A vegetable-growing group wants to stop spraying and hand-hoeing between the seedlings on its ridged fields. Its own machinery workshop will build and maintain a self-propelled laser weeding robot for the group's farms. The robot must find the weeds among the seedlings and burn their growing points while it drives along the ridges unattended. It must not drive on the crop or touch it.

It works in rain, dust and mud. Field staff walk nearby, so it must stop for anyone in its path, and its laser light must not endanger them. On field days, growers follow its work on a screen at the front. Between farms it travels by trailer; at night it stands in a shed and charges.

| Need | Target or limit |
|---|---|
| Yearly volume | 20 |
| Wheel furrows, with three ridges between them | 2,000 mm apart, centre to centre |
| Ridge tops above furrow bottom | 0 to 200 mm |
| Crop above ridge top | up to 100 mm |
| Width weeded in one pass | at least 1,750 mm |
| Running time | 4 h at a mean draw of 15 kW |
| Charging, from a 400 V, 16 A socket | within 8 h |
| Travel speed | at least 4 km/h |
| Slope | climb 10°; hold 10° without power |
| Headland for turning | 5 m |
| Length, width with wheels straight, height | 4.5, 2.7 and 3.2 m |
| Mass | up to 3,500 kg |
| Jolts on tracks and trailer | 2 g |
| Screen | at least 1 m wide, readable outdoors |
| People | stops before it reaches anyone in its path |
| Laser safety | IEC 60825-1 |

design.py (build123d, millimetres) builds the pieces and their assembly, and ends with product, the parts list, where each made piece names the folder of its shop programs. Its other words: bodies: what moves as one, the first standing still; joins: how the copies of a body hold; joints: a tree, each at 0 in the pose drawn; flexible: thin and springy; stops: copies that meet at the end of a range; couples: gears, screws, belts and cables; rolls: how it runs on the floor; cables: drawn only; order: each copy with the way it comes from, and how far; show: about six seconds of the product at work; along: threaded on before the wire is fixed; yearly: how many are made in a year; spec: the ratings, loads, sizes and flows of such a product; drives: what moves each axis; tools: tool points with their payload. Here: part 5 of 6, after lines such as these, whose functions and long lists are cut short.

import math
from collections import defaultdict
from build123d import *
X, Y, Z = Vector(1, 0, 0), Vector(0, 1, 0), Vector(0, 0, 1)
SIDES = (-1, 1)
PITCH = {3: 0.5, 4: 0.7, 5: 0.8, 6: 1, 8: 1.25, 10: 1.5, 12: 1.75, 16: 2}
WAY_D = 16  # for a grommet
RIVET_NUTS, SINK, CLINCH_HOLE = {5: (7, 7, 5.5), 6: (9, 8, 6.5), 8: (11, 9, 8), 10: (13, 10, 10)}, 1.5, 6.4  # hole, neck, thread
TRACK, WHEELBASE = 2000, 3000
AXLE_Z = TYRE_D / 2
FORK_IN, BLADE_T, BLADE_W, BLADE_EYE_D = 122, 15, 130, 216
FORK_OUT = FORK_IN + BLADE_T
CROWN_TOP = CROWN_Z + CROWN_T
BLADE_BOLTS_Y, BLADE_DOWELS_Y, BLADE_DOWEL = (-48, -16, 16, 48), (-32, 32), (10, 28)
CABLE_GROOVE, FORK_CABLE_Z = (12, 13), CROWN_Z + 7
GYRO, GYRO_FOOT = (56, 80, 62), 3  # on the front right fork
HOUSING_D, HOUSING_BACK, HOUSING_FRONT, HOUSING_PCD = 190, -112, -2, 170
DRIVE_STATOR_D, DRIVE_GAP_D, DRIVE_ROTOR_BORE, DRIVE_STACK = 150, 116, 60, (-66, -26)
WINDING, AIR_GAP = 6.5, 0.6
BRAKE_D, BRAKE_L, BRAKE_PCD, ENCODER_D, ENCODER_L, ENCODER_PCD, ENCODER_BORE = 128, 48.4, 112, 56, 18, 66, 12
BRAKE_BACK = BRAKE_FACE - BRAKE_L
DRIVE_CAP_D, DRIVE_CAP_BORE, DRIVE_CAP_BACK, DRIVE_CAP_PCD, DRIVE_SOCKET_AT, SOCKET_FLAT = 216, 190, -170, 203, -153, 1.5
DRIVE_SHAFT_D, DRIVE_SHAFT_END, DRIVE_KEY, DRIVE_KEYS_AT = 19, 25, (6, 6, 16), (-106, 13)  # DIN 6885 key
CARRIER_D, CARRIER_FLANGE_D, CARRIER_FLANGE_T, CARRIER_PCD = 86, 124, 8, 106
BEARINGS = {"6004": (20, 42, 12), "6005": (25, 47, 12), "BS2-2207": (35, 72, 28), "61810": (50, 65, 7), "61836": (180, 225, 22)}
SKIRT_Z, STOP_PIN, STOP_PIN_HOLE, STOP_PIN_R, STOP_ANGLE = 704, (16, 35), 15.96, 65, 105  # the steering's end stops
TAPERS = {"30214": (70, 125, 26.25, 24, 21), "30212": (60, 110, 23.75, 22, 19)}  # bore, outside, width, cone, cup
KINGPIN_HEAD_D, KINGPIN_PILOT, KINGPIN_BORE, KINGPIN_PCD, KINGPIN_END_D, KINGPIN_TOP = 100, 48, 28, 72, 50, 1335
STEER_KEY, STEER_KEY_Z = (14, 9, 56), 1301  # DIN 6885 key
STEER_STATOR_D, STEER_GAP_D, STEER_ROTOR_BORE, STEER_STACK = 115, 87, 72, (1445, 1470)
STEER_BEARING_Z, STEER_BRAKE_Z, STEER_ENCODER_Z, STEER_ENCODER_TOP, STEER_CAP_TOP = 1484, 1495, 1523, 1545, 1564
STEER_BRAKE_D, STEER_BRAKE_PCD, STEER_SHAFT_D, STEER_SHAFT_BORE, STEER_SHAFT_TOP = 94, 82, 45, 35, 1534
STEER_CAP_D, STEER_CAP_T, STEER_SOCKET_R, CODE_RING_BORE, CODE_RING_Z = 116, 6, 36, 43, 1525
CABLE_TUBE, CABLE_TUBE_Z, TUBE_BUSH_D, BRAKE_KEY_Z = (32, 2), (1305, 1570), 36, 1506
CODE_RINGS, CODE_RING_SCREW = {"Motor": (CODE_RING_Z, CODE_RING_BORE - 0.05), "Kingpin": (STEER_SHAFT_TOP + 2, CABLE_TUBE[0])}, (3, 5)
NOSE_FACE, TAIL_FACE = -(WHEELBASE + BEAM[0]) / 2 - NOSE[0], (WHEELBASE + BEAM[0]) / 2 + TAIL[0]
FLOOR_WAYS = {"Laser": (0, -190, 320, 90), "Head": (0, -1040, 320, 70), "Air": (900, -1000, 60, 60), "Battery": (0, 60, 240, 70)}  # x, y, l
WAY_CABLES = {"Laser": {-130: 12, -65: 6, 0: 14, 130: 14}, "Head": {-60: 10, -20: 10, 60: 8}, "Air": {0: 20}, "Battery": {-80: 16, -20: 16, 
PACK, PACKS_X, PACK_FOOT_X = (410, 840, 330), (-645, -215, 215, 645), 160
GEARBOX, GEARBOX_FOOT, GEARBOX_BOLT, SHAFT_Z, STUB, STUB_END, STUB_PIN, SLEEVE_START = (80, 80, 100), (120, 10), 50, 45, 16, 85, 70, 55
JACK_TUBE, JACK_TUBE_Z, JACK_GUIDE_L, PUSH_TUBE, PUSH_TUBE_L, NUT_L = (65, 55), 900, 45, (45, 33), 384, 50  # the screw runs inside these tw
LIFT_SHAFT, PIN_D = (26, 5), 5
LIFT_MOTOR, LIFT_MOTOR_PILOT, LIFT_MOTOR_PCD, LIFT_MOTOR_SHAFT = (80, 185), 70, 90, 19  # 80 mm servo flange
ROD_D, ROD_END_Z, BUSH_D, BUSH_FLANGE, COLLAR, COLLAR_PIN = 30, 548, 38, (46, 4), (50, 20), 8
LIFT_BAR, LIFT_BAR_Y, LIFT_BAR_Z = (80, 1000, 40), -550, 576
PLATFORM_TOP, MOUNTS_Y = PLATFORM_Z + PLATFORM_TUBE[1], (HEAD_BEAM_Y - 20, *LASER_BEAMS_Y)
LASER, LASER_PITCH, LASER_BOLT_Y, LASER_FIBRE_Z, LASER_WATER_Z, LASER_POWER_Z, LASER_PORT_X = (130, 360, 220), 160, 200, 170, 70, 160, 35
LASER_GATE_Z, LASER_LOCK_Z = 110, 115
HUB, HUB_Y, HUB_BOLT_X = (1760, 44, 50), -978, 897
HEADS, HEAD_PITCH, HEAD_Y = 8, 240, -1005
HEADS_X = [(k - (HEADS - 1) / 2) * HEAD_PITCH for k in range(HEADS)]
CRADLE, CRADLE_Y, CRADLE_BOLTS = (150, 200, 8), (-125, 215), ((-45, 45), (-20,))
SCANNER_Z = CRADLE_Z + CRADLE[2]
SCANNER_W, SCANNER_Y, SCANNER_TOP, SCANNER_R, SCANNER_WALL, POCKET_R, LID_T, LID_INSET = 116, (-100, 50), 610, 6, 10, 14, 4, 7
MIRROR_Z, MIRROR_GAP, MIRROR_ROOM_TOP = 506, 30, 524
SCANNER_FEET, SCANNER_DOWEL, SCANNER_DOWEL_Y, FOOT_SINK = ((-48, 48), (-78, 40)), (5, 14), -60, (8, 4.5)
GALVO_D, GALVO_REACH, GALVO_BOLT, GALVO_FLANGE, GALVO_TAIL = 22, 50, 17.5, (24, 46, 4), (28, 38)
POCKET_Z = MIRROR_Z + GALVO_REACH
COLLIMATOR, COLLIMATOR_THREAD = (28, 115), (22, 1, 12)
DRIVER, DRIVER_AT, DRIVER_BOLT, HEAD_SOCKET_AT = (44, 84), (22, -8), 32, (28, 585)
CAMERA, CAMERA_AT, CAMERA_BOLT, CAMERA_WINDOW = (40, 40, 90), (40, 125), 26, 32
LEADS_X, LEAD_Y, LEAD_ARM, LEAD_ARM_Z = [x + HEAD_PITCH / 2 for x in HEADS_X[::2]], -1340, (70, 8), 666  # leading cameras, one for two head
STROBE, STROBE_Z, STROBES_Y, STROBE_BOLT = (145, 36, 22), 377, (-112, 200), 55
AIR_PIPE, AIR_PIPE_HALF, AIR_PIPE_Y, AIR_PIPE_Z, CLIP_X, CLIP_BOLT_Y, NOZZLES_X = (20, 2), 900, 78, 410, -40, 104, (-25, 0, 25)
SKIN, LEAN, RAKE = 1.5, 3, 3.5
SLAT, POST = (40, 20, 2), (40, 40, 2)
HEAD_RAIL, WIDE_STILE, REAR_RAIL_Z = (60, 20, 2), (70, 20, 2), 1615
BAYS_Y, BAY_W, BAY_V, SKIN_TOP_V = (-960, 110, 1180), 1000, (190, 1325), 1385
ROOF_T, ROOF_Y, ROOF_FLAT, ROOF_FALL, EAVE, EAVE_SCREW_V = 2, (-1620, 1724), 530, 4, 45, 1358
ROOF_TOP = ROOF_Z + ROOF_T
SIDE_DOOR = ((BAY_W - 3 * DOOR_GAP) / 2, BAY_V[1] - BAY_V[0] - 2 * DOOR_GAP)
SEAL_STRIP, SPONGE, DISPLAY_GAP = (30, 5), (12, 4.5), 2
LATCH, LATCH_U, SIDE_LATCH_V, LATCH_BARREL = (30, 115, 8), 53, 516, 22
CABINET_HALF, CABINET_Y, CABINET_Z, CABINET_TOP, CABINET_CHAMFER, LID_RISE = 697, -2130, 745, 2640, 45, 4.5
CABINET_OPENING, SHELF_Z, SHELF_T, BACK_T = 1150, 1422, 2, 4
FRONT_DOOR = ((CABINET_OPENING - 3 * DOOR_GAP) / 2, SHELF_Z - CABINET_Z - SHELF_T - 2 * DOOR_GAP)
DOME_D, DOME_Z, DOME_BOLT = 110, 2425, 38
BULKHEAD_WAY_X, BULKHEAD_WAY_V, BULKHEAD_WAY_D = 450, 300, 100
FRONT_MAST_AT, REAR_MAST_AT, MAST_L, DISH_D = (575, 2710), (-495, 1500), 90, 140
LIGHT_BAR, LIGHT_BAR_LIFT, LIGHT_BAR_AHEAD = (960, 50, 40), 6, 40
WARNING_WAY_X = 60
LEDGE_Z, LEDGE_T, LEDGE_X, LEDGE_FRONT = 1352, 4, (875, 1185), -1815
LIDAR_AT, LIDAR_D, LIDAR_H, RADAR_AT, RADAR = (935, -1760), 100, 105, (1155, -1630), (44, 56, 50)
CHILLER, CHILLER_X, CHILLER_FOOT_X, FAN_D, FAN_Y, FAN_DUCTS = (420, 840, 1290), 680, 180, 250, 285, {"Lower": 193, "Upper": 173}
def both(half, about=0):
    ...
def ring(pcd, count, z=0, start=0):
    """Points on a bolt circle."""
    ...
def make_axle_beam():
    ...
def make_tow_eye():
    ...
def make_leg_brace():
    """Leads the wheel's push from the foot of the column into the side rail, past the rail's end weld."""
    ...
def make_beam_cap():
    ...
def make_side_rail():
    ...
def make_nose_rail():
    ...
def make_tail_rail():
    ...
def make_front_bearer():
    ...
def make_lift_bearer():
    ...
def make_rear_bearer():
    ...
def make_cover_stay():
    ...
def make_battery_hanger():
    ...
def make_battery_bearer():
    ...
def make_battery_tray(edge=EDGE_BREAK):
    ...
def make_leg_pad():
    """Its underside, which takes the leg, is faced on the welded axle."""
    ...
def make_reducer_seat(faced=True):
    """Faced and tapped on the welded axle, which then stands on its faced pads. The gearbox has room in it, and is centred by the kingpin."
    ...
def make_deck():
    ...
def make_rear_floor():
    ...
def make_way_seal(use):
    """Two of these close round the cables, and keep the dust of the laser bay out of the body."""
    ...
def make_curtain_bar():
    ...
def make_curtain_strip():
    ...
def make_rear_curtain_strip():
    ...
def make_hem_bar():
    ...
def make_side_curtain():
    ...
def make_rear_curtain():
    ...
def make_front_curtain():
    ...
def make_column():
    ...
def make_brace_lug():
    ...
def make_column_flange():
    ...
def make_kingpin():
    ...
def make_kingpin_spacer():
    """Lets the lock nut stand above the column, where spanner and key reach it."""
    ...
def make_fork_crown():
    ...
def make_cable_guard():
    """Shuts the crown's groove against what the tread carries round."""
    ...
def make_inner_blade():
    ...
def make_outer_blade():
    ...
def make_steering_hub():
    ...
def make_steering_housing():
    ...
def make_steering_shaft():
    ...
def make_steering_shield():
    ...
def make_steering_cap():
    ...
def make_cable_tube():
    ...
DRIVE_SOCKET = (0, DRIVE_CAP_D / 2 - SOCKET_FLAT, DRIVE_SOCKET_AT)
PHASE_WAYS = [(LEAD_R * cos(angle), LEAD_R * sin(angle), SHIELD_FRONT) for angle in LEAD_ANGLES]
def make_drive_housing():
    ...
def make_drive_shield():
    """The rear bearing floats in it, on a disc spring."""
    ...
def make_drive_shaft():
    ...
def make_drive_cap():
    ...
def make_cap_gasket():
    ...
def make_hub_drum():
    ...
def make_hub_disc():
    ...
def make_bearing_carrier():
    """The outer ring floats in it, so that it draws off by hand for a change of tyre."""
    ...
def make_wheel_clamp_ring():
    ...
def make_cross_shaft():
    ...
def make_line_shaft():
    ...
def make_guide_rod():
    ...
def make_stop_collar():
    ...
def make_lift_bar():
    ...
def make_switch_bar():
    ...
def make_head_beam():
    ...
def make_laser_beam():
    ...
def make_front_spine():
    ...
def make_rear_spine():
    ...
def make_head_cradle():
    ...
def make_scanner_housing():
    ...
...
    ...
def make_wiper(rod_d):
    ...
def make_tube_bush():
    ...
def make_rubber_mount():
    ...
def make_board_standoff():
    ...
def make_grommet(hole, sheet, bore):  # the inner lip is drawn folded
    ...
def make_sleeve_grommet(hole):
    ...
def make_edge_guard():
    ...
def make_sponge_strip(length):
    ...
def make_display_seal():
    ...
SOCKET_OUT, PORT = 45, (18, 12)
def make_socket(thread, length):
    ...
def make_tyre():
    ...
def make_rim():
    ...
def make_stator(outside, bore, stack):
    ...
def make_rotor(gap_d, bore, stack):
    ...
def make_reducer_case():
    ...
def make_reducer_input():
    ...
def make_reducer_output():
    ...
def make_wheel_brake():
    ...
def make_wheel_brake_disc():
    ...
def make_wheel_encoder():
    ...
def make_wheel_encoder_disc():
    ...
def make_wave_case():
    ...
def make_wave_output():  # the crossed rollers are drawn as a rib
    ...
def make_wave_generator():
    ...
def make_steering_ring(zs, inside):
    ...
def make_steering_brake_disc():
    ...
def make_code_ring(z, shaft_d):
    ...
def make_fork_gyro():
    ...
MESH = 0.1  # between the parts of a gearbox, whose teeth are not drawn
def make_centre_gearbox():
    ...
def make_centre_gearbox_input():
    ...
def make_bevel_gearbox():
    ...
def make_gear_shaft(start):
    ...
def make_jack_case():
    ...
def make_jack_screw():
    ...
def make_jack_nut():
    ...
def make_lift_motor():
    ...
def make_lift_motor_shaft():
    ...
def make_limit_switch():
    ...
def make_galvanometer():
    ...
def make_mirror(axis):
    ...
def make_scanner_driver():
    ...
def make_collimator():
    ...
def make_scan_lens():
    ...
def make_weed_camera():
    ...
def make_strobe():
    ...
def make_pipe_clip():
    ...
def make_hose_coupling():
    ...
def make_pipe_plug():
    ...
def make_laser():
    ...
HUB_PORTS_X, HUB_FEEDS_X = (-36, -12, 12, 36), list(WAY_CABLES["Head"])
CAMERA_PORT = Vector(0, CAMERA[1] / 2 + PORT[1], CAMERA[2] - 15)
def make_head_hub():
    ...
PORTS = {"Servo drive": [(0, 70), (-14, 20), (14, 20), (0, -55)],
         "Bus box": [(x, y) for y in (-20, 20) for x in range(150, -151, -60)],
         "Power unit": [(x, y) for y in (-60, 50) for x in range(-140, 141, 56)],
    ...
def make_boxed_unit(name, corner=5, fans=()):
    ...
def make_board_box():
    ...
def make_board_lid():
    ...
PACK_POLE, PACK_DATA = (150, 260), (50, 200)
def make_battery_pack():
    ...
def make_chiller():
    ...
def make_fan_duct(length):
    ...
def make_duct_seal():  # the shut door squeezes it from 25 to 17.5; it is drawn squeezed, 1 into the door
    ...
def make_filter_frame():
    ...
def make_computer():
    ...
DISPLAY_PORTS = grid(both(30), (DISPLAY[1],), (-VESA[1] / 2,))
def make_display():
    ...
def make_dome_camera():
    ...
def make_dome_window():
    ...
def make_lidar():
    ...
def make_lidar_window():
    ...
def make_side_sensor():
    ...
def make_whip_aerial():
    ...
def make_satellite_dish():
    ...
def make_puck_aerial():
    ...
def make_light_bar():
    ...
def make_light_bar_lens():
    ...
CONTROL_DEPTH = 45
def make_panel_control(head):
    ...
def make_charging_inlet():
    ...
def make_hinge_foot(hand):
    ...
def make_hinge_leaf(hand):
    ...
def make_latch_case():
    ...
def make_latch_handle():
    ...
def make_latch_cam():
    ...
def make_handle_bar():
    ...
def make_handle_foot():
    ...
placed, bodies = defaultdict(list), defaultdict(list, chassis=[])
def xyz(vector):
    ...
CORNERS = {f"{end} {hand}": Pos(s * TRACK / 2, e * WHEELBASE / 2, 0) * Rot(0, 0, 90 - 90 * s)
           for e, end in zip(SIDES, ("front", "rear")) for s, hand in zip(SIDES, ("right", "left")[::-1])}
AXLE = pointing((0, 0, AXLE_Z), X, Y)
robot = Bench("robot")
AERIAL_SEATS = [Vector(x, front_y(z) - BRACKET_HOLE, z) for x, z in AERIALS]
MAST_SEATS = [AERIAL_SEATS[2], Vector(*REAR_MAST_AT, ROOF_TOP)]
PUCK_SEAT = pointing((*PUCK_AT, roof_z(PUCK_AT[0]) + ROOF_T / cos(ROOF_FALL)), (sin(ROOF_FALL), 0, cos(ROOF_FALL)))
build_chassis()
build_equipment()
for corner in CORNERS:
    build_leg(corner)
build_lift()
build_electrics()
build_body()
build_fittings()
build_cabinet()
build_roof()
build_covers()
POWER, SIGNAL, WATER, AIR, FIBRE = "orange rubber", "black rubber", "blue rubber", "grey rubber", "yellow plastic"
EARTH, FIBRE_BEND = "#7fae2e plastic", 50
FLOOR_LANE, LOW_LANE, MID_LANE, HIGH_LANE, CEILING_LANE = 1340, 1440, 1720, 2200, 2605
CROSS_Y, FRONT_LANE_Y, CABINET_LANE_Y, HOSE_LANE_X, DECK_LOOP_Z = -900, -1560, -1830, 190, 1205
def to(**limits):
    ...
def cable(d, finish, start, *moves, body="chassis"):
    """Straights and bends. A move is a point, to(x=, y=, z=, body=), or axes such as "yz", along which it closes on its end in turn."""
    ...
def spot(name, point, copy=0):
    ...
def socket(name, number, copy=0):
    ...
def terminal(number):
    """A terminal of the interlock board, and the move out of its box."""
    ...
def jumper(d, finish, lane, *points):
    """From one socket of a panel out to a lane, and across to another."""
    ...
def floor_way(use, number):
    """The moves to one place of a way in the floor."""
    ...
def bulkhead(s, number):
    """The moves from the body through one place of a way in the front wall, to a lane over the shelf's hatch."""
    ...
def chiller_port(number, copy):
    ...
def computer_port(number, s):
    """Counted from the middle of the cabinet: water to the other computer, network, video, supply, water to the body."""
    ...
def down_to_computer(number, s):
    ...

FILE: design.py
def wire_supply():
    poles, data = ([[spot("Battery pack", (x, -PACK[1] / 2 - PORT[1], z), k) for x in both(half)] for k in range(len(PACKS_X))] for half, z in (PACK_POLE, PACK_DATA))
    for d, finish, ends in ((16, POWER, poles), (6, SIGNAL, data)):
        for (_, start), (end, _) in zip(ends, ends[1:]):
            cable(d, finish, start, to(y=start.Y - 70), "x", end)
    for k, pole in enumerate((poles[0][0], poles[-1][1])):
        cable(16, POWER, pole, *floor_way("Battery", k), "z", to(y=-60 - 30 * k), to(x=-700 - 25 * k), "y", socket("Power unit", k))
    cable(6, SIGNAL, data[-1][1], *floor_way("Battery", 2), to(z=LOW_LANE + 25), to(y=-20), to(x=-770), "yz", socket("Power unit", 4))
    inlet = spot("Charging inlet", (0, 0, -CONTROL_DEPTH))
    cable(12, POWER, inlet, to(y=1500), "xy", socket("Charger", 1))
    bond, earth, wall = (spot("Earth lug", LUG_END, k) for k in range(3))
    cable(5, EARTH, earth, "xz", inlet - 12 * X)
    cable(5, EARTH, bond, to(x=wall.X - 60), "zy", wall)
    charge = socket("Power unit", 2)
    cable(12, POWER, socket("Charger", 0), to(z=1575), to(x=330), to(y=-130), to(x=-750), to(y=-1060), to(y=charge.Y, z=charge.Z), charge)
    for k, (source, number) in enumerate(((5, 0), (6, 6))):
        cable(12, POWER, socket("Power unit", source), to(x=-850 + 150 * k), to(y=CROSS_Y), to(x=790 + 20 * k), "zy", socket("Bus box", number))
    jumper(10, POWER, -690, socket("Power unit", 9), socket("Converter", 0))
    cable(12, SIGNAL, socket("Buffer battery", 0), "z", to(x=-830), "y", socket("Converter", 12))
    cable(10, SIGNAL, socket("Converter", 13), to(x=-850), to(y=CROSS_Y + 100), to(x=740), to(y=CROSS_Y, z=socket("Bus box", 11).Z), "y", socket("Bus box", 11))
    for copy, s in enumerate(SIDES):
        port = chiller_port(1, copy)
        around = [to(y=port.Y - 200)] if s < 0 else [to(y=-160), to(x=400), to(y=port.Y + 150)]
        cable(10, POWER, socket("Power unit", 7 + copy), to(x=-780 - 20 * copy), *around, "zx", port)


def wire_drives():
    """Each drive has its own fused cable from the bus box; the control line passes from drive to drive; one hybrid cable runs to each motor."""
    for number, outlet in enumerate((1, 2, 3, 4, 5, 7, 8, 9, 10)):
        jumper(10, POWER, 690, socket("Bus box", outlet), socket("Servo drive", 0, number))
    chain = [0, 1, 2, 3, 4, 8, 7, 6, 5]
    for a, b in zip(chain, chain[1:]):
        jumper(6, SIGNAL, 655, socket("Servo drive", 1 + (a > 4), a), socket("Servo drive", 1 + (b < 5), b))
    ways = {"front left": ((3, 7), [to(z=FLOOR_LANE), to(y=-1450)]), "front right": ((4, 8), []),
            "rear left": ((1, 6), [to(z=FLOOR_LANE), to(y=-30)]), "rear right": ((0, 5), [to(z=FLOOR_LANE)])}
    for corner, (numbers, across) in ways.items():
        frame, fork = CORNERS[corner], f"{corner} steering"
        s, front = math.copysign(1, frame.position.X), frame.position.Y < 0

        def at(x, z):
            return (frame * Pos(x, 0, z)).position

        for k, number in enumerate(numbers):
            lane = (850 if front else 945) + 25 * k - 50 * (s < 0)
            top = at(-STEER_SOCKET_R * k, MID_LANE - 60 * k)
            moves = [to(x=lane), *({axis: value + 20 * k * (axis == "y") for axis, value in move.items()} for move in across)]
            moves += [to(x=-lane - 50 * (not front))] * (s < 0) + [to(y=WHEELBASE / 2 - 160)] * (not front) + [to(z=top.Z), top]
            if k:
                cable(10, POWER, socket("Servo drive", 3, number), *moves, at(-STEER_SOCKET_R, STEER_CAP_TOP + SOCKET_OUT))
            else:
                plug = at(DRIVE_SOCKET_AT, AXLE_Z + DRIVE_SOCKET[1] + SOCKET_OUT)
                cable(10, POWER, socket("Servo drive", 3, number), *moves, to(z=CABLE_TUBE_Z[1]), to(z=FORK_CABLE_Z, body=fork),
                      at(-FORK_OUT - 42, FORK_CABLE_Z), plug + 50 * Z, plug)
    cable(8, POWER, socket("Servo drive", 3, 2), to(x=760), to(z=MID_LANE - 40), "yx", spot("Lift motor", (0, 0, LIFT_MOTOR[1] + PORT[1])))


def wire_motors(corner):
    """Inside each drive the socket's leads part: to the winding, the brake and the encoder."""
    def leads(frame, body, *runs):
        for d, *points in runs:
            cable(d, SIGNAL, *[(frame * Pos(p)).position for p in points], body=body)

    r, z = DRIVE_SOCKET[1] - 12, DRIVE_SOCKET_AT
    leads(CORNERS[corner] * AXLE, f"{corner} steering",
          *((3, (4, r, level), (4, r - 16, level), (x, y, level), (x, y, DRIVE_STACK[0] - WINDING)) for (x, y, _), level in zip(PHASE_WAYS, (z - 4, z, z + 4))),
          (3, (-4, r, z), (-4, 50, z), (-4, 50, BRAKE_BACK)),
          (3, (0, r, z + 4), (0, ENCODER_D / 2, z + 4)))
    if corner == "front right":  # the gyro's lead is tied along blade and crown, and joins the hybrid cable in its plug
        out, beside, top, plug = FORK_OUT + CARRIER_FLANGE_T + 10, BLADE_W / 2 + 3, CROWN_TOP - AXLE_Z - 3, DRIVE_SOCKET[1] + 20
        leads(CORNERS[corner] * AXLE, f"{corner} steering", (4, (0, GYRO[1] / 2, out), (0, plug, out), (beside, top, out), (beside, top, z), (beside, plug, z), (12, plug, z)))
    r, z = STEER_SOCKET_R, STEER_CAP_TOP - 10
    leads(CORNERS[corner], "chassis",
          (4, (-r, 10, z), (-r, r, z), (-r, r, STEER_STACK[1] + WINDING)),
          (2.5, (-r, -10, z), (-r, -r, z), (-r, -r, STEER_BRAKE_Z + 20), *ring(STEER_BRAKE_D, 1, STEER_BRAKE_Z + 5, 225)),
          (3, (-r, 0, z - 2), (-r, 0, STEER_ENCODER_TOP)))


def wire_platform():
    """What goes down to the platform hangs in a loop that takes up the lift."""
    def rear(copy, s, z):
        return spot("Laser", (s * LASER_PORT_X, LASER[1] / 2 + PORT[1], z), copy)

    def down(number):
        return *floor_way("Laser", number), to(z=DECK_LOOP_Z), to(z=LIFT_BAR_Z - 20 * number, body="platform")

    for k in range(HEADS - 1):
        for d, finish, z in ((12, POWER, LASER_POWER_Z), (6, SIGNAL, LASER_LOCK_Z), (14, WATER, LASER_WATER_Z)):
            cable(d, finish, rear(k, 1, z), to(y=rear(k, 1, z).Y + 50), "x", rear(k + 1, -1, z), body="platform")
    power, lock, water = (rear(0, -1, z) for z in (LASER_POWER_Z, LASER_LOCK_Z, LASER_WATER_Z))
    cable(12, POWER, socket("Power unit", 3), to(x=-820), to(z=LOW_LANE - 15), *down(0), to(x=power.X + 100), to(x=power.X, z=power.Z), power)
    cable(6, SIGNAL, *terminal(5), to(x=-600), *down(1), to(x=lock.X + 70), to(x=lock.X, z=lock.Z), lock)
    cable(14, WATER, socket("Pump", 0), to(z=1600), to(x=-330), to(y=700), to(x=0), *down(2), "xz", water)
    cable(14, WATER, rear(HEADS - 1, 1, LASER_WATER_Z), to(y=FLOOR_WAYS["Laser"][1]), to(z=LIFT_BAR_Z), *floor_way("Laser", 3), to(z=DECK_LOOP_Z, body="chassis"),
          to(z=LOW_LANE), to(x=HOSE_LANE_X, y=CROSS_Y), *bulkhead(1, 7), *down_to_computer(4, 1), body="platform")
    cable(14, WATER, computer_port(0, 1), to(z=computer_port(0, 1).Z + 50), "x", computer_port(0, -1))
    cable(14, WATER, chiller_port(0, 0), to(y=150), to(z=LOW_LANE), to(x=-HOSE_LANE_X), *bulkhead(-1, 7), *down_to_computer(4, -1))
    cable(14, WATER, chiller_port(2, 0), to(y=120), to(z=MID_LANE - 50), to(x=370), to(y=1180), "xz", chiller_port(0, 1))
    cable(14, WATER, chiller_port(2, 1), to(y=1140), to(z=MID_LANE + 30), "xy", socket("Tank", 1))
    cable(14, WATER, socket("Tank", 0), to(z=MID_LANE), "yx", socket("Pump", 2))
    cable(14, WATER, spot("Filler coupling", (0, 0, -CONTROL_DEPTH)), to(y=1500), to(z=MID_LANE), "y", socket("Tank", 2))
    air_x, air_y, *_ = FLOOR_WAYS["Air"]
    cable(20, AIR, socket("Blower", 0), to(z=MID_LANE - 70), to(y=CROSS_Y + 30), to(x=air_x), to(y=air_y), to(z=DECK_LOOP_Z - 30),
          to(x=air_x + 80, y=air_y + 300), to(z=PLATFORM_TOP + 50, body="platform"), "yz", (AIR_PIPE_HALF, HEAD_Y + AIR_PIPE_Y, AIR_PIPE_Z))
    hub = [spot("Head hub", (x, 0, HUB[2] + PORT[1])) for x in HUB_FEEDS_X]
    ends = [[to(z=HIGH_LANE + 15 * k), to(x=-610 - 15 * k), "yz", socket("Converter", 1 + k)] for k in range(2)]
    ends.append([to(z=HIGH_LANE), *bulkhead(1, 2), "zx", socket("Navigator", 3)])
    for plug, d, end in zip(hub, WAY_CABLES["Head"].values(), ends):
        cable(d, SIGNAL, plug, to(z=plug.Z + 55), to(y=HEAD_Y - 200), to(z=DECK_LOOP_Z, body="chassis"), to(y=FLOOR_WAYS["Head"][1]), *end, body="platform")
    for k in range(len(LEADS_X)):
        port = spot("Leading camera", CAMERA_PORT, k)
        cable(6, SIGNAL, port, (port.X, HUB_Y - HUB[1] / 2 - PORT[1], port.Z), body="platform")


def wire_head(number, x):
    def at(u, v, z):
        return Vector(x + u, HEAD_Y + v, z)

    def lead(d, start, *moves):
        cable(d, SIGNAL, start, *moves, body="platform")

    back, behind = SCANNER_Y[1], HEAD_Y + CRADLE_Y[1]
    strobe, firing, scanner, camera = (Vector(x + step, HUB_Y + HUB[1] / 2 + PORT[1], PLATFORM_TOP + HUB[2] / 2) for step in HUB_PORTS_X)
    starts = [at(-50, STROBES_Y[1] + STROBE[1] / 2, STROBE_Z + STROBE[2] / 2), at(HEAD_SOCKET_AT[0], back + SOCKET_OUT, HEAD_SOCKET_AT[1]), at(*CAMERA_AT, SCANNER_Z) + CAMERA_PORT]
    for start, plug in zip(starts, (strobe, scanner, camera)):
        lead(6, start, to(y=behind + 25), to(x=plug.X, z=plug.Z), plug)
    gate = spot("Laser", (0, -LASER[1] / 2 - PORT[1], LASER_GATE_Z), number)
    lead(6, firing, to(y=firing.Y + 110), to(x=gate.X, z=gate.Z), gate)
    lead(6, at(-66, STROBES_Y[0] + STROBE[1] / 2, STROBE_Z + STROBE[2] / 2), at(-66, STROBES_Y[1] - STROBE[1] / 2, STROBE_Z + STROBE[2] / 2))
    chip = POCKET_Z + 20
    lead(2, at(-MIRROR_GAP, 0, POCKET_Z + GALVO_TAIL[1]), to(z=SCANNER_TOP - 7), "x", at(DRIVER_AT[0], 0, chip))
    lead(2, at(0, 8 - GALVO_REACH - GALVO_TAIL[1], MIRROR_Z + GALVO_TAIL[0] / 2), to(z=SCANNER_TOP - 15), "xy", at(DRIVER_AT[0], DRIVER_AT[1] - 14, chip))
    lead(2, at(HEAD_SOCKET_AT[0], DRIVER_AT[1] + 20, chip), "z", at(HEAD_SOCKET_AT[0], back - 9, HEAD_SOCKET_AT[1]))
    source = spot("Laser", (0, -LASER[1] / 2 - PORT[1], LASER_FIBRE_Z), number)
    cable(6, FIBRE, at(-MIRROR_GAP, back + COLLIMATOR[1], MIRROR_Z), to(y=behind + 55), to(z=PLATFORM_TOP + 30), to(x=source.X, z=source.Z), source, body="platform")

def wire_controls():
    safety = [socket("Safety controller", k) for k in range(len(PORTS["Safety controller"]))]
    jumper(6, SIGNAL, -600, socket("Converter", 7), safety[11])
    jumper(6, SIGNAL, -600, socket("Radio stop receiver", 0), safety[12])
    jumper(6, SIGNAL, -640, *terminal(0), safety[16])
    jumper(6, SIGNAL, -650, *terminal(1), safety[17])
    jumper(6, SIGNAL, -660, safety[5], socket("Power unit", 10))
    rear = [("Stop button", 0, [safety[6]]), ("Stop button", 1, [safety[7]]), ("Rear sensor", 0, [safety[8]]), ("Rear sensor", 1, [safety[9]]), ("Reset button", 0, [safety[10]]),
            ("Key switch", 1, [safety[4]]), ("Key switch", 0, terminal(2)), ("Emission lamp", 0, terminal(3))]
    for k, (name, copy, start) in enumerate(rear):
        cable(6, SIGNAL, *start, to(x=-700 - 10 * k), to(z=CEILING_LANE), to(x=-180 + 10 * k), to(y=TAIL_FACE - 90 - 10 * k), "xz", spot(name, (0, 0, -CONTROL_DEPTH), copy))
    for k, end in enumerate(safety[1:3]):
        cable(5, SIGNAL, spot("Limit switch", (0, 0, 52), k), to(x=870 - 15 * k), to(y=FLOOR_WAYS["Battery"][1]), to(z=DECK_LOOP_Z - 15 * k), *floor_way("Battery", 4 - k),
              to(z=MID_LANE + 10 * k), to(y=CROSS_Y + 60), to(x=-650 - 20 * k), "yz", end)
    cable(6, SIGNAL, safety[0], to(x=-630), to(y=CROSS_Y - 15), to(x=715), "zy", socket("Servo drive", 2))
    cable(6, SIGNAL, socket("Tank", 3), to(z=MID_LANE + 25), to(y=CROSS_Y + 80), to(x=-685), "yz", safety[3])
    cable(8, SIGNAL, socket("Converter", 10), to(x=-670), to(z=HIGH_LANE + 35), to(x=-300), "yx", socket("Pump", 1))
    cable(10, SIGNAL, socket("Converter", 11), to(x=-685), to(z=HIGH_LANE + 55), "x", socket("Blower", 1))
    front, back = (spot(f"{end} light bar", (0, LIGHT_BAR[1] / 2, LIGHT_BAR_LIFT + LIGHT_BAR[2] / 2)) for end in ("Front", "Rear"))
    for number, bar, way, lane in ((8, front, LIGHT_WAYS_Y[0], 585), (9, back, LIGHT_WAYS_Y[1], 595)):
        cable(6, SIGNAL, bar, to(y=way), to(z=CEILING_LANE + 15), "y", to(x=-lane), "z", socket("Converter", number))
    cable(6, SIGNAL, *terminal(4), to(x=-560), to(z=CEILING_LANE - 30), "x", to(y=LIGHT_WAYS_Y[0]), "z", front + WARNING_WAY_X * X)
    cable(5, SIGNAL, AERIAL_SEATS[0] - 14 * Z, to(z=WHIP_WAY_Z), "yz", socket("Radio stop receiver", 1))
    for s, end in zip(SIDES, safety[13:15]):
        sensor = Vector(s * (RADAR_AT[0] - RADAR[0] / 2), RADAR_AT[1] - 15, LEDGE_Z + 15)
        cable(4, SIGNAL, sensor, to(x=s * (RADAR_AT[0] - 60)), to(x=s * (LIDAR_AT[0] + 80), y=LIDAR_AT[1]), (s * (LIDAR_AT[0] + LIDAR_D / 2), LIDAR_AT[1], sensor.Z))
        cable(5, SIGNAL, (s * LIDAR_AT[0], LIDAR_AT[1] + LIDAR_D / 2, LEDGE_WAY_Z), to(y=FRONT_LANE_Y - 50), to(z=end.Z + 50), to(x=10 * s - 880), "yz", end)
    cable(6, SIGNAL, safety[15], to(x=-690), to(z=safety[15].Z + 60), *bulkhead(-1, 3), "zx", socket("Navigator", 5))


def wire_cabinet():
    nav = [socket("Navigator", k) for k in range(len(PORTS["Navigator"]))]
    supply, video = (spot("Display", Vector(p) + PORT[1] * Y) for p in DISPLAY_PORTS)
    for k, s in enumerate(SIDES):
        cable(12, SIGNAL, socket("Converter", 4 + k), to(x=-650 + 20 * k), *bulkhead(s, 0), *down_to_computer(3, s))
        cable(6, SIGNAL, nav[1 + k], to(y=CABINET_LANE_Y - 130), "xy", computer_port(1, s))
    cable(10, SIGNAL, socket("Converter", 3), to(x=-675), *bulkhead(-1, 1), "zx", supply)
    cable(6, SIGNAL, video, to(y=CABINET_LANE_Y - 140), "x", *down_to_computer(2, 1))
    cable(6, SIGNAL, (0, CABINET_Y, DOME_Z), to(y=CABINET_LANE_Y), to(x=-200), "zx", nav[8])
    cable(5, SIGNAL, Vector(*FRONT_DISH_WAY, MAST_SEATS[0].Z + MAST_L + 17), to(z=1750), to(x=200, y=CABINET_LANE_Y), "zx", nav[11])
    from_body = [(6, -1, 2, 0, [socket("Converter", 6), to(x=-600)]),
                 (6, -1, 9, 4, [socket("Power unit", 11), to(x=-680)]),
                 (6, 1, 1, 7, [socket("Servo drive", 2, 5), to(x=720)]),
                 (5, 1, 3, 10, [(PUCK_SEAT * Pos(0, 0, -14)).position, to(z=CEILING_LANE), to(x=400)]),
                 (5, -1, 4, 9, [(REAR_MAST_AT[0] + 50, REAR_MAST_AT[1], ROOF_TOP + MAST_L + 17), to(z=ROOF_TOP + 45), to(x=REAR_DISH_WAY[0]), to(z=CEILING_LANE - 15)]),
                 (5, 1, 4, 6, [AERIAL_SEATS[1] - 14 * Z, to(z=WHIP_WAY_Z)])]
    for d, s, place, number, moves in from_body:
        cable(d, SIGNAL, *moves, *bulkhead(s, place), "zx", nav[number])


wire_supply()
wire_drives()
for corner in CORNERS:
    wire_motors(corner)
wire_platform()
for number, x in enumerate(HEADS_X):
    wire_head(number, x)
wire_controls()
wire_cabinet()

# ---------------------------------------------------------------- product

def copies(name, piece):
    return [at * piece for at in placed[name]]


def threads(points, way, d, depth, pitch=None, male=False):
    return [{"male": male, "d": d, "pitch": pitch or PITCH[d], "from": xyz(p), "to": xyz(Vector(p) + way * depth)} for p in points]


def rivet_nut_thread(size):
    _, neck, thread = RIVET_NUTS[size]
    return threads([(0, 0, -neck)], -Z, size, thread)


def made(folder, material, finish):
    return {"folder": folder, "material": material, "finish": finish}


def bought(name, material=None, finish=None, grams=None, tapped=None):
    entry = {"bought": name, "material": material, "finish": finish, "grams": grams, "threads": tapped}
    return {key: value for key, value in entry.items() if value}


S235, S355, DC01, C45, CRMO = "mild steel S235", "structural steel S355", "steel DC01", "steel C45", "alloy steel 42CrMo4"
AL5052, AL6061 = "aluminium 5052-H32", "aluminium 6061-T6"
WHITE, ORANGE, BLACK, GREY, RED = "#e9eef2 paint", "#e2401a paint", "#1c1d1f paint", "#8b9097 paint", "#6e1422 anodised aluminium"
WHEEL_UNIT = "farm wheel 15 x 6 with lug tyre 200/65-15, 10 ply, 1500 kg at 10 km/h"
DRIVE_MOTOR = "frameless servo motor 150 x 40, 307 V, 3 kW, 9.6 N m, 20 N m peak, 3000 rpm"
STEER_MOTOR = "frameless torque motor 115 x 25, bore 72, 307 V winding, 4.3 N m, 12 N m peak, 1300 rpm"
PLANETARY = "planetary reducer 146 with output flange in taper rollers for 6 kN of thrust, 80 to 1, 750 N m, 1400 N m peak, 2300 N m in an emergency stop"
STRAIN_WAVE = "hollow-shaft strain wave gearbox with output bearing, size 45, ratio 160, 402 N m"
WHEEL_BRAKE, STEER_BRAKE = "spring-applied holding brake, size 10, 16 N m, 24 V, bore 19, with encoder mounting", "hollow spring-applied brake 5 N m, 24 V, bore 45"
WHEEL_ENCODER, STEER_ENCODER = "absolute motor encoder 56 for a magnetic code wheel, 17 bit", "double read head 94 for magnetic code rings, absolute 18 bit"
CENTRE_GEARBOX = "right-angle gearbox 80 with two outputs, 5 to 1"
# The left jacks face the other way, so the left gearbox has its crown wheel on the other side: all four screws turn alike.
RIGHT_BEVEL, LEFT_BEVEL = (f"bevel gearbox 80 with two outputs, 1 to 1, rotation {kind}" for kind in "AB")
SPONGE_STRIP, EDGE_GUARD = "self-adhesive EPDM sponge strip 12 x 4.5", "self-adhesive rubber edge guard"
SCREW_JACK = "worm gearbox jack, 6 to 1, with lead screw Tr30 x 6 and bronze nut in a sealed push tube, stroke 250, 10 kN, self-locking"
LIFT_SERVO = "servo motor 80, 307 V, 750 W, 2.4 N m, 3000 rpm, with brake and absolute encoder"
GALVO = "galvanometer scanner motor with 10 mm mirror and capacitive position sensor"
DOME_CAMERA, LIDAR_UNIT = "dome camera 110, 24 V 6 W, IP67", "outdoor safety lidar 100 with two safe outputs, 24 V 10 W, IP67"
LIGHT_UNIT, BOW_HANDLE = "LED light bar 960 with amber warning flasher, 24 V 120 W, IP67", "tubular bow handle 200"
LATCH_UNIT = "key-locking quarter-turn cabinet latch 115 with friction ring, M22"
RIGHT_HINGE, LEFT_HINGE = (f"torque hinge 80 x 60, {hand} hand, friction 3.5 N m, with a stop at 90 degrees" for hand in ("right", "left"))

if __name__ == "__main__":
    assembly = Compound(children=[
        *copies("Axle beam", make_axle_beam()),  # Axle beam
        *copies("Beam cap", make_beam_cap()),  # Beam cap
        *copies("Side rail", make_side_rail()),  # Side rail
        *copies("Nose rail", make_nose_rail()),  # Nose rail
        *copies("Tail rail", make_tail_rail()),  # Tail rail
        *copies("Front bearer", make_front_bearer()),  # Front bearer
        *copies("Lift bearer", make_lift_bearer()),  # Lift bearer
        *copies("Rear bearer", make_rear_bearer()),  # Rear bearer
        *copies("Cover stay", make_cover_stay()),  # Cover stay
        *copies("Battery hanger", make_battery_hanger()),  # Battery hanger
        *copies("Battery bearer", make_battery_bearer()),  # Battery bearer
        *copies("Battery tray", make_battery_tray()),  # Battery tray
        *copies("Leg pad", make_leg_pad()),  # Leg pad
        *copies("Reducer seat", make_reducer_seat()),  # Reducer seat
        *copies("Deck", make_deck()),  # Deck
        *copies("Rear floor", make_rear_floor()),  # Rear floor
        *copies("Curtain bar", make_curtain_bar()),  # Curtain bar
        *copies("Curtain strip", make_curtain_strip()),  # Curtain strip
        *copies("Rear curtain strip", make_rear_curtain_strip()),  # Rear curtain strip
        *copies("Hem bar", make_hem_bar()),  # Hem bar
        *copies("Side curtain", make_side_curtain()),  # Side curtain
        *copies("Rear curtain", make_rear_curtain()),  # Rear curtain
        *copies("Front curtain", make_front_curtain()),  # Front curtain
        *copies("Column", make_column()),  # Column
        *copies("Column flange", make_column_flange()),  # Column flange
        *copies("Kingpin", make_kingpin()),  # Kingpin
        *copies("Fork crown", make_fork_crown()),  # Fork crown
        *copies("Inner blade", make_inner_blade()),  # Inner blade
        *copies("Outer blade", make_outer_blade()),  # Outer blade
        *copies("Steering hub", make_steering_hub()),  # Steering hub
        *copies("Steering housing", make_steering_housing()),  # Steering housing
        *copies("Steering shaft", make_steering_shaft()),  # Steering shaft
        *copies("Steering shield", make_steering_shield()),  # Steering shield
        *copies("Steering cap", make_steering_cap()),  # Steering cap
        *copies("Cable tube", make_cable_tube()),  # Cable tube
        *copies("Drive housing", make_drive_housing()),  # Drive housing
        *copies("Drive shield", make_drive_shield()),  # Drive shield
        *copies("Drive shaft", make_drive_shaft()),  # Drive shaft
        *copies("Drive cap", make_drive_cap()),  # Drive cap
        *copies("Cap gasket", make_cap_gasket()),  # Cap gasket
        *copies("Hub drum", make_hub_drum()),  # Hub drum
        *copies("Hub disc", make_hub_disc()),  # Hub disc
        *copies("Bearing carrier", make_bearing_carrier()),  # Bearing carrier
        *copies("Wheel clamp ring", make_wheel_clamp_ring()),  # Wheel clamp ring
        *copies("Cross shaft", make_cross_shaft()),  # Cross shaft
        *copies("Line shaft", make_line_shaft()),  # Line shaft
        *copies("Guide rod", make_guide_rod()),  # Guide rod
        *copies("Stop collar", make_stop_collar()),  # Stop collar
        *copies("Lift bar", make_lift_bar()),  # Lift bar
        *copies("Switch bar", make_switch_bar()),  # Switch bar
        *copies("Head beam", make_head_beam()),  # Head beam
        *copies("Laser beam", make_laser_beam()),  # Laser beam
        *copies("Front spine", make_front_spine()),  # Front spine
        *copies("Rear spine", make_rear_spine()),  # Rear spine
        *copies("Head cradle", make_head_cradle()),  # Head cradle
        *copies("Scanner housing", make_scanner_housing()),  # Scanner housing
        *copies("Scanner lid", make_scanner_lid()),  # Scanner lid
        *copies("Scanner gasket", make_scanner_gasket()),  # Scanner gasket
        *copies("Air pipe", make_air_pipe()),  # Air pipe
        *copies("Sill", make_sill()),  # Sill
        *copies("Head rail", make_head_rail()),  # Head rail
        *copies("Stile", make_stile(SLAT)),  # Stile
        *copies("Wide stile", make_stile(WIDE_STILE)),  # Wide stile
        *copies("Rear rail", make_rear_rail()),  # Rear rail
        *copies("Mullion", make_mullion()),  # Mullion
        *copies("Side post", make_side_post()),  # Side post
        *copies("Front post", make_front_post()),  # Front post
        *copies("Post foot", make_post_foot()),  # Post foot
        *copies("Roof bow", make_roof_bow()),  # Roof bow
        *copies("Purlin", make_purlin()),  # Purlin
        *copies("Side skin", make_side_skin()),  # Side skin
        *copies("Leg guard", make_leg_guard()),  # Leg guard
        *copies("Front wall", make_front_wall()),  # Front wall
        *copies("Rear wall", make_rear_wall()),  # Rear wall
        *copies("Roof centre", make_roof_centre()),  # Roof centre
        *copies("Left roof", make_roof_side(-1)),  # Left roof
        *copies("Right roof", make_roof_side(1)),  # Right roof
        *copies("Left plain door", make_plain_door(1)),  # Left plain door
        *copies("Right plain door", make_plain_door(-1)),  # Right plain door
        *copies("Left vented door", make_vented_door(1)),  # Left vented door
        *copies("Right vented door", make_vented_door(-1)),  # Right vented door
        *copies("Left cabinet door", make_cabinet_door(1)),  # Left cabinet door
        *copies("Right cabinet door", make_cabinet_door(-1)),  # Right cabinet door
        *copies("Vent", make_vent()),  # Vent
        *copies("Door seal", make_seal(SIDE_DOOR[1])),  # Door seal
        *copies("Cabinet door seal", make_seal(FRONT_DOOR[1])),  # Cabinet door seal
        *copies("Left front cover", make_front_cover(1)),  # Left front cover
        *copies("Right front cover", make_front_cover(-1)),  # Right front cover
        *copies("Right rear cover", make_rear_cover(1)),  # Right rear cover
        *copies("Left rear cover", make_rear_cover(-1)),  # Left rear cover
        *copies("Aerial bracket", make_aerial_bracket()),  # Aerial bracket
        *copies("Sensor ledge", make_sensor_ledge()),  # Sensor ledge
        *copies("Dish mast", make_dish_mast()),  # Dish mast
        *copies("Left cheek", make_cheek(1)),  # Left cheek
        *copies("Right cheek", make_cheek(-1)),  # Right cheek
        *copies("Cheek bar", make_cheek_bar()),  # Cheek bar
        *copies("Cabinet lid", make_cabinet_lid()),  # Cabinet lid
        *copies("Cabinet face", make_cabinet_face()),  # Cabinet face
        *copies("Cabinet floor", make_cabinet_floor()),  # Cabinet floor
        *copies("Cabinet shelf", make_cabinet_shelf()),  # Cabinet shelf
        *copies("Cabinet back", make_cabinet_back()),  # Cabinet back
        *copies("Shelf rail", make_shelf_rail()),  # Shelf rail
        *copies("Cabinet mullion", make_cabinet_mullion()),  # Cabinet mullion
        *copies("Display upright", make_display_upright()),  # Display upright
        *copies("Drive panel", make_drive_panel()),  # Drive panel
        *copies("Power panel", make_power_panel()),  # Power panel
        *copies("Interlock board", make_interlock_board()),  # Interlock board
        *copies("Tow eye", make_tow_eye()),  # Tow eye
        *copies("Leg brace", make_leg_brace()),  # Leg brace
        *copies("Brace lug", make_brace_lug()),  # Brace lug
        *copies("Kingpin spacer", make_kingpin_spacer()),  # Kingpin spacer
        *copies("Cable guard", make_cable_guard()),  # Cable guard
        *copies("Galvo lid", make_galvo_lid()),  # Galvo lid
        *copies("Galvo gasket", make_galvo_gasket()),  # Galvo gasket
        *copies("Camera arm", make_camera_arm()),  # Camera arm
        *copies("Cabinet jamb", make_cabinet_jamb()),  # Cabinet jamb
        *copies("Panel brace", make_panel_brace()),  # Panel brace
        *copies("Duct plate", make_duct_plate()),  # Duct plate
        *copies("Laser way seal", make_way_seal("Laser")),  # Laser way seal
        *copies("Head way seal", make_way_seal("Head")),  # Head way seal
        *copies("Air way seal", make_way_seal("Air")),  # Air way seal
        *copies("Battery way seal", make_way_seal("Battery")),  # Battery way seal
        *copies("Wheel nut", make_nut(12, 18, 10.8)),  # Wheel nut
        *copies("Thin nut", make_nut(12, 18, 6)),  # Thin nut
        *copies("Switch nut", make_nut(12, 18, 6)),  # Switch nut
        *copies("Latch nut", make_nut(LATCH_BARREL, 27, 6)),  # Latch nut
        *copies("Panel nut", make_nut(22, 28, 6)),  # Panel nut
        *copies("Inlet nut", make_nut(INLET_HOLE, 60, 6)),  # Inlet nut
        *copies("Rivet nut M5", make_rivet_nut(5)),  # Rivet nut M5
        *copies("Rivet nut M6", make_rivet_nut(6)),  # Rivet nut M6
        *copies("Rivet nut M8", make_rivet_nut(8)),  # Rivet nut M8
        *copies("Rivet nut M10", make_rivet_nut(10)),  # Rivet nut M10
        *copies("Clinch nut", make_clinch_nut()),  # Clinch nut
        *copies("Earth stud", make_earth_stud()),  # Earth stud
        *copies("Earth nut", make_earth_nut()),  # Earth nut
        *copies("Earth lug", make_earth_lug()),  # Earth lug
        *copies("Mast washer", make_mast_washer()),  # Mast washer
        *copies("Wheel stud", make_pin(12, -40, 0)),  # Wheel stud
        *copies("Leg dowel", make_pin(12, 0, 40)),  # Leg dowel
        *copies("Crown dowel", make_pin(8, 0, 24)),  # Crown dowel
        *copies("Blade dowel", make_pin(BLADE_DOWEL[0], 0, BLADE_DOWEL[1])),  # Blade dowel
        *copies("Stop pin", make_pin(STOP_PIN[0], 0, STOP_PIN[1])),  # Stop pin
        *copies("Scanner dowel", make_pin(SCANNER_DOWEL[0], 0, SCANNER_DOWEL[1])),  # Scanner dowel
        *copies("Collar pin", make_pin(COLLAR_PIN, *both(COLLAR[0] / 2))),  # Collar pin
        *copies("Spring pin", make_pin(PIN_D, *both(LIFT_SHAFT[0] / 2))),  # Spring pin
        *copies("Drive key", make_key(DRIVE_KEY)),  # Drive key
        *copies("Steering key", make_key(STEER_KEY)),  # Steering key
        *copies("Rear bearing inner", make_floating_bearing_ring("6004", True)),  # Rear bearing inner
        *copies("Rear bearing outer", make_floating_bearing_ring("6004", False)),  # Rear bearing outer
        *copies("Bearing spring", make_bearing_spring()),  # Bearing spring
        *copies("Front bearing inner", make_bearing_ring("6005", True)),  # Front bearing inner
        *copies("Front bearing outer", make_bearing_ring("6005", False)),  # Front bearing outer
        *copies("Hub bearing inner", make_floating_bearing_ring("61836", True)),  # Hub bearing inner
        *copies("Hub bearing outer", make_floating_bearing_ring("61836", False)),  # Hub bearing outer
        *copies("Steering bearing inner", make_floating_bearing_ring("61810", True)),  # Steering bearing inner
        *copies("Steering bearing outer", make_floating_bearing_ring("61810", False)),  # Steering bearing outer
        *copies("Stub bearing inner", make_floating_bearing_ring("BS2-2207", True)),  # Stub bearing inner
        *copies("Stub bearing outer", make_floating_bearing_ring("BS2-2207", False)),  # Stub bearing outer
        *copies("Lower cup", make_taper_ring("30214", False)),  # Lower cup
        *copies("Lower cone", make_taper_ring("30214", True)),  # Lower cone
        *copies("Upper cup", make_taper_ring("30212", False)),  # Upper cup
        *copies("Upper cone", make_taper_ring("30212", True)),  # Upper cone
        *copies("Column seal", make_shaft_seal(KINGPIN_HEAD_D, TAPERS["30214"][1])),  # Column seal
        *copies("Hub seal", make_shaft_seal(HOUSING_D, BEARINGS["61836"][1])),  # Hub seal
        *copies("Lock nut", make_lock_nut()),  # Lock nut
        *copies("Grease nipple", make_grease_nipple()),  # Grease nipple
        *copies("Guide bush", make_guide_bush()),  # Guide bush
        *copies("Rod wiper", make_wiper(ROD_D)),  # Rod wiper
        *copies("Tube bush", make_tube_bush()),  # Tube bush
        *copies("Rubber mount", make_rubber_mount()),  # Rubber mount
        *copies("Board standoff", make_board_standoff()),  # Board standoff
        *copies("Wall grommet", make_grommet(WAY_D, SKIN, 5)),  # Wall grommet
        *copies("Roof grommet", make_grommet(WAY_D, ROOF_T, 5)),  # Roof grommet
        *copies("Bulkhead grommet", make_grommet(BULKHEAD_WAY_D, SKIN, BULKHEAD_WAY_D - 8)),  # Bulkhead grommet
        *copies("Kingpin grommet", make_sleeve_grommet(KINGPIN_BORE)),  # Kingpin grommet
        *copies("Hatch guard", make_edge_guard()),  # Hatch guard
        *copies("Door sill strip", make_sponge_strip(BAY_W - 1)),  # Door sill strip
        *copies("Door jamb strip", make_sponge_strip(BAY_V[1] - BAY_V[0] - 2 * SPONGE[1])),  # Door jamb strip
        *copies("Cabinet door sill strip", make_sponge_strip(CABINET_OPENING - 1)),  # Cabinet door sill strip
        *copies("Cabinet door jamb strip", make_sponge_strip(SHELF_Z - CABINET_Z - SHELF_T - 2 * SPONGE[1])),  # Cabinet door jamb strip
        *copies("Display seal", make_display_seal()),  # Display seal
        *copies("Motor socket", make_socket(20, 12)),  # Motor socket
        *copies("Head socket", make_socket(16, 9)),  # Head socket
        *copies("Tyre", make_tyre()),  # Tyre
        *copies("Rim", make_rim()),  # Rim
        *copies("Drive stator", make_stator(DRIVE_STATOR_D, DRIVE_GAP_D, DRIVE_STACK)),  # Drive stator
        *copies("Steering stator", make_stator(STEER_STATOR_D, STEER_GAP_D, STEER_STACK)),  # Steering stator
        *copies("Drive rotor", make_rotor(DRIVE_GAP_D, DRIVE_ROTOR_BORE, DRIVE_STACK)),  # Drive rotor
        *copies("Steering rotor", make_rotor(STEER_GAP_D, STEER_ROTOR_BORE, STEER_STACK)),  # Steering rotor
        *copies("Reducer case", make_reducer_case()),  # Reducer case
        *copies("Reducer input", make_reducer_input()),  # Reducer input
        *copies("Reducer output", make_reducer_output()),  # Reducer output
        *copies("Wheel brake", make_wheel_brake()),  # Wheel brake
        *copies("Wheel brake disc", make_wheel_brake_disc()),  # Wheel brake disc
        *copies("Wheel encoder", make_wheel_encoder()),  # Wheel encoder
        *copies("Wheel encoder disc", make_wheel_encoder_disc()),  # Wheel encoder disc
        *copies("Wave case", make_wave_case()),  # Wave case
        *copies("Wave output", make_wave_output()),  # Wave output
        *copies("Wave generator", make_wave_generator()),  # Wave generator
        *copies("Steering brake", make_steering_ring((STEER_BRAKE_Z, STEER_ENCODER_Z), [(71, STEER_BRAKE_Z + 7.4), (59, STEER_ENCODER_Z)])),  # Steering brake
        *copies("Steering encoder", make_steering_ring((STEER_ENCODER_Z, STEER_ENCODER_TOP), [(61.6, STEER_ENCODER_TOP)])),  # Steering encoder
        *copies("Steering brake disc", make_steering_brake_disc()),  # Steering brake disc
        *copies("Motor code ring", make_code_ring(*CODE_RINGS["Motor"])),  # Motor code ring
        *copies("Kingpin code ring", make_code_ring(*CODE_RINGS["Kingpin"])),  # Kingpin code ring
        *copies("Centre gearbox", make_centre_gearbox()),  # Centre gearbox
        *copies("Centre gearbox input", make_centre_gearbox_input()),  # Centre gearbox input
        *copies("Left bevel gearbox", make_bevel_gearbox()),  # Left bevel gearbox
        *copies("Right bevel gearbox", make_bevel_gearbox()),  # Right bevel gearbox
        *copies("Centre gearbox output", make_gear_shaft(-STUB_END)),  # Centre gearbox output
        *copies("Left bevel gearbox output", make_gear_shaft(-STUB_END)),  # Left bevel gearbox output
        *copies("Left bevel gearbox input", make_gear_shaft(STUB / 2 + MESH)),  # Left bevel gearbox input
        *copies("Right bevel gearbox output", make_gear_shaft(-STUB_END)),  # Right bevel gearbox output
        *copies("Right bevel gearbox input", make_gear_shaft(STUB / 2 + MESH)),  # Right bevel gearbox input
        *copies("Jack worm", make_gear_shaft(-STUB_END)),  # Jack worm
        *copies("Jack case", make_jack_case()),  # Jack case
        *copies("Jack screw", make_jack_screw()),  # Jack screw
        *copies("Jack nut", make_jack_nut()),  # Jack nut
        *copies("Jack wiper", make_wiper(PUSH_TUBE[0])),  # Jack wiper
        *copies("Lift motor", make_lift_motor()),  # Lift motor
        *copies("Lift motor shaft", make_lift_motor_shaft()),  # Lift motor shaft
        *copies("Limit switch", make_limit_switch()),  # Limit switch
        *copies("Galvanometer", make_galvanometer()),  # Galvanometer
        *copies("X mirror", make_mirror("X")),  # X mirror
        *copies("Y mirror", make_mirror("Y")),  # Y mirror
        *copies("Scanner driver", make_scanner_driver()),  # Scanner driver
        *copies("Collimator", make_collimator()),  # Collimator
        *copies("Scan lens", make_scan_lens()),  # Scan lens
        *copies("Weed camera", make_weed_camera()),  # Weed camera
        *copies("Leading camera", make_weed_camera()),  # Leading camera
        *copies("Strobe", make_strobe()),  # Strobe
        *copies("Pipe clip", make_pipe_clip()),  # Pipe clip
        *copies("Hose coupling", make_hose_coupling()),  # Hose coupling
        *copies("Pipe plug", make_pipe_plug()),  # Pipe plug
        *copies("Laser", make_laser()),  # Laser
        *copies("Head hub", make_head_hub()),  # Head hub
        *copies("Servo drive", make_boxed_unit("Servo drive")),  # Servo drive
        *copies("Power unit", make_boxed_unit("Power unit")),  # Power unit
        *copies("Converter", make_boxed_unit("Converter")),  # Converter
        *copies("Safety controller", make_boxed_unit("Safety controller")),  # Safety controller
        *copies("Radio stop receiver", make_boxed_unit("Radio stop receiver")),  # Radio stop receiver
        *copies("Charger", make_boxed_unit("Charger", fans=both(100))),  # Charger
        *copies("Pump", make_boxed_unit("Pump", 70)),  # Pump
        *copies("Tank", make_boxed_unit("Tank", 50)),  # Tank
        *copies("Blower", make_boxed_unit("Blower", 90)),  # Blower
        *copies("Navigator", make_boxed_unit("Navigator")),  # Navigator
        *copies("Bus box", make_boxed_unit("Bus box")),  # Bus box
        *copies("Buffer battery", make_boxed_unit("Buffer battery")),  # Buffer battery
        *copies("Board box", make_board_box()),  # Board box
        *copies("Board lid", make_board_lid()),  # Board lid
        *copies("Battery pack", make_battery_pack()),  # Battery pack
        *copies("Chiller", make_chiller()),  # Chiller
        *copies("Lower fan duct", make_fan_duct(FAN_DUCTS["Lower"])),  # Lower fan duct
        *copies("Upper fan duct", make_fan_duct(FAN_DUCTS["Upper"])),  # Upper fan duct
        *copies("Duct seal", make_duct_seal()),  # Duct seal
        *copies("Filter frame", make_filter_frame()),  # Filter frame
        *copies("Computer", make_computer()),  # Computer
        *copies("Display", make_display()),  # Display
        *copies("Dome camera", make_dome_camera()),  # Dome camera
        *copies("Dome window", make_dome_window()),  # Dome window
        *copies("Lidar", make_lidar()),  # Lidar
        *copies("Lidar window", make_lidar_window()),  # Lidar window
        *copies("Side sensor", make_side_sensor()),  # Side sensor
        *copies("Fork gyro", make_fork_gyro()),  # Fork gyro
        *copies("Whip aerial", make_whip_aerial()),  # Whip aerial
        *copies("Satellite dish", make_satellite_dish()),  # Satellite dish
        *copies("Puck aerial", make_puck_aerial()),  # Puck aerial
        *copies("Front light bar", make_light_bar()),  # Front light bar
        *copies("Rear light bar", make_light_bar()),  # Rear light bar
        *copies("Light bar lens", make_light_bar_lens()),  # Light bar lens
        *copies("Stop button", make_panel_control([(30, 10), (20, 22), (40, 36)])),  # Stop button
        *copies("Key switch", make_panel_control([(30, 8), (20, 18)])),  # Key switch
        *copies("Emission lamp", make_panel_control([(44, 8), (38, 40)])),  # Emission lamp
        *copies("Reset button", make_panel_control([(30, 8), (22, 12)])),  # Reset button
        *copies("Rear sensor", make_panel_control([(30, 10)])),  # Rear sensor
        *copies("Filler coupling", make_panel_control([(32, 8), (24, 30)])),  # Filler coupling
        *copies("Charging inlet", make_charging_inlet()),  # Charging inlet
        *copies("Right hinge foot", make_hinge_foot(-1)),  # Right hinge foot
        *copies("Left hinge foot", make_hinge_foot(1)),  # Left hinge foot
        *copies("Right hinge leaf", make_hinge_leaf(-1)),  # Right hinge leaf
        *copies("Left hinge leaf", make_hinge_leaf(1)),  # Left hinge leaf
        *copies("Latch case", make_latch_case()),  # Latch case
        *copies("Latch handle", make_latch_handle()),  # Latch handle
        *copies("Latch cam", make_latch_cam()),  # Latch cam
        *copies("Handle bar", make_handle_bar()),  # Handle bar
        *copies("Handle foot", make_handle_foot()),  # Handle foot
        *copies("Button screw M6x10", make_button_screw(6, 10)),  # Button screw M6x10
        *copies("Button screw M6x16", make_button_screw(6, 16)),  # Button screw M6x16
        *copies("Button screw M6x20", make_button_screw(6, 20)),  # Button screw M6x20
        *copies("Button screw M6x25", make_button_screw(6, 25)),  # Button screw M6x25
        *copies("Screw M3x6", make_cap_screw(3, 6)),  # Screw M3x6
        *copies("Screw M3x8", make_cap_screw(3, 8)),  # Screw M3x8
        *copies("Screw M3x10", make_cap_screw(3, 10)),  # Screw M3x10
        *copies("Screw M3x14", make_cap_screw(3, 14)),  # Screw M3x14
        *copies("Screw M4x12", make_cap_screw(4, 12)),  # Screw M4x12
        *copies("Screw M4x16", make_cap_screw(4, 16)),  # Screw M4x16
        *copies("Screw M4x45", make_cap_screw(4, 45)),  # Screw M4x45
        *copies("Screw M4x60", make_cap_screw(4, 60)),  # Screw M4x60
        *copies("Screw M5x10", make_cap_screw(5, 10)),  # Screw M5x10
        *copies("Screw M5x12", make_cap_screw(5, 12)),  # Screw M5x12
        *copies("Screw M5x16", make_cap_screw(5, 16)),  # Screw M5x16
        *copies("Screw M5x25", make_cap_screw(5, 25)),  # Screw M5x25
        *copies("Screw M5x45", make_cap_screw(5, 45)),  # Screw M5x45
        *copies("Screw M5x90", make_cap_screw(5, 90)),  # Screw M5x90
        *copies("Screw M6x12", make_cap_screw(6, 12)),  # Screw M6x12
        *copies("Screw M6x16", make_cap_screw(6, 16)),  # Screw M6x16
        *copies("Screw M6x20", make_cap_screw(6, 20)),  # Screw M6x20
        *copies("Screw M6x25", make_cap_screw(6, 25)),  # Screw M6x25
        *copies("Screw M6x35", make_cap_screw(6, 35)),  # Screw M6x35
        *copies("Screw M6x60", make_cap_screw(6, 60)),  # Screw M6x60
        *copies("Screw M8x12", make_cap_screw(8, 12)),  # Screw M8x12
        *copies("Screw M8x16", make_cap_screw(8, 16)),  # Screw M8x16
        *copies("Screw M8x20", make_cap_screw(8, 20)),  # Screw M8x20
        *copies("Screw M8x25", make_cap_screw(8, 25)),  # Screw M8x25
        *copies("Screw M8x30", make_cap_screw(8, 30)),  # Screw M8x30
        *copies("Screw M10x16", make_cap_screw(10, 16)),  # Screw M10x16
        *copies("Screw M10x25", make_cap_screw(10, 25)),  # Screw M10x25
        *copies("Screw M10x35", make_cap_screw(10, 35)),  # Screw M10x35
        *copies("Screw M10x45", make_cap_screw(10, 45)),  # Screw M10x45
        *copies("Screw M12x35", make_cap_screw(12, 35)),  # Screw M12x35
        *copies("Screw M12x40", make_cap_screw(12, 40)),  # Screw M12x40
        *copies("Screw M16x30", make_cap_screw(16, 30)),  # Screw M16x30
        *copies("Screw M16x40", make_cap_screw(16, 40)),  # Screw M16x40
        *copies("Set screw M3x5", make_set_screw(*CODE_RING_SCREW)),  # Set screw M3x5
        *copies("Tapping screw 4.8x9.5", make_tapping_screw(4.8, 9.5)),  # Tapping screw 4.8x9.5
        *copies("Tapping screw 4.8x13", make_tapping_screw(4.8, 13)),  # Tapping screw 4.8x13
        *copies("Tapping screw 4.8x16", make_tapping_screw(4.8, 16)),  # Tapping screw 4.8x16
    ])


def everywhere(names, value):
    return {name: value for name in names}

STEERING = [f"{corner} steering" for corner in CORNERS]
MIRRORS_X, MIRRORS_Y = ([f"scanner {k + 1} {axis}" for k in range(HEADS)] for axis in "XY")

product = {
    "name": "Laser weeding robot",
    "yearly": 20,
    "pieces": {
        "Axle beam": made("axle_beam", S355, ORANGE),
        "Beam cap": made("beam_cap", S235, WHITE),
        "Side rail": made("side_rail", S355, ORANGE),
        "Nose rail": made("nose_rail", S355, ORANGE),
        "Tail rail": made("tail_rail", S355, ORANGE),
        "Front bearer": made("front_bearer", S355, BLACK),
        "Lift bearer": made("lift_bearer", S355, BLACK),
        "Rear bearer": made("rear_bearer", S355, BLACK),
        "Cover stay": made("cover_stay", S235, BLACK),
        "Battery hanger": made("battery_hanger", S355, BLACK),
        "Battery bearer": made("battery_bearer", S355, BLACK),
        "Battery tray": made("battery_tray", S235, BLACK),
        "Leg pad": made("leg_pad", S355, BLACK),
        "Reducer seat": made("reducer_seat", S355, BLACK),
        "Deck": made("deck", AL5052, "aluminium"),
        "Rear floor": made("rear_floor", AL5052, "aluminium"),
        "Curtain bar": made("curtain_bar", S235, BLACK),
        "Curtain strip": made("curtain_strip", S235, BLACK),
        "Rear curtain strip": made("rear_curtain_strip", S235, BLACK),
        "Hem bar": made("hem_bar", S235, "#55585a paint"),
        "Side curtain": made("side_curtain", "rubber EPDM", "#26292b rubber"),
        "Rear curtain": made("rear_curtain", "rubber EPDM", "#26292b rubber"),
        "Front curtain": made("front_curtain", "rubber EPDM", "#26292b rubber"),
        "Column": made("column", S355, BLACK),
        "Column flange": made("column_flange", S355, BLACK),
        "Kingpin": made("kingpin", CRMO, "nickel"),
        "Fork crown": made("fork_crown", S355, GREY),
        "Inner blade": made("inner_blade", S355, GREY),
        "Outer blade": made("outer_blade", S355, GREY),
        "Steering hub": made("steering_hub", C45, "blackened steel"),
        "Steering housing": made("steering_housing", AL6061, "black anodised aluminium"),
        "Steering shaft": made("steering_shaft", C45, "blackened steel"),
        "Steering shield": made("steering_shield", C45, "blackened steel"),
        "Steering cap": made("steering_cap", AL6061, "black anodised aluminium"),
        "Cable tube": made("cable_tube", "stainless steel 304", "stainless steel"),
        "Drive housing": made("drive_housing", AL6061, "hard anodised aluminium"),
        "Drive shield": made("drive_shield", C45, "zinc steel"),
        "Drive shaft": made("drive_shaft", C45, "blackened steel"),
        "Drive cap": made("drive_cap", AL6061, "black anodised aluminium"),
        "Cap gasket": made("cap_gasket", "rubber NBR", "black rubber"),
        "Hub drum": made("hub_drum", S355, BLACK),
        "Hub disc": made("hub_disc", C45, BLACK),
        "Bearing carrier": made("bearing_carrier", S355, GREY),
        "Wheel clamp ring": made("wheel_clamp_ring", S235, BLACK),
        "Cross shaft": made("cross_shaft", S355, "zinc steel"),
        "Line shaft": made("line_shaft", S355, "zinc steel"),
        "Guide rod": made("guide_rod", "hardened shaft steel", "chrome"),
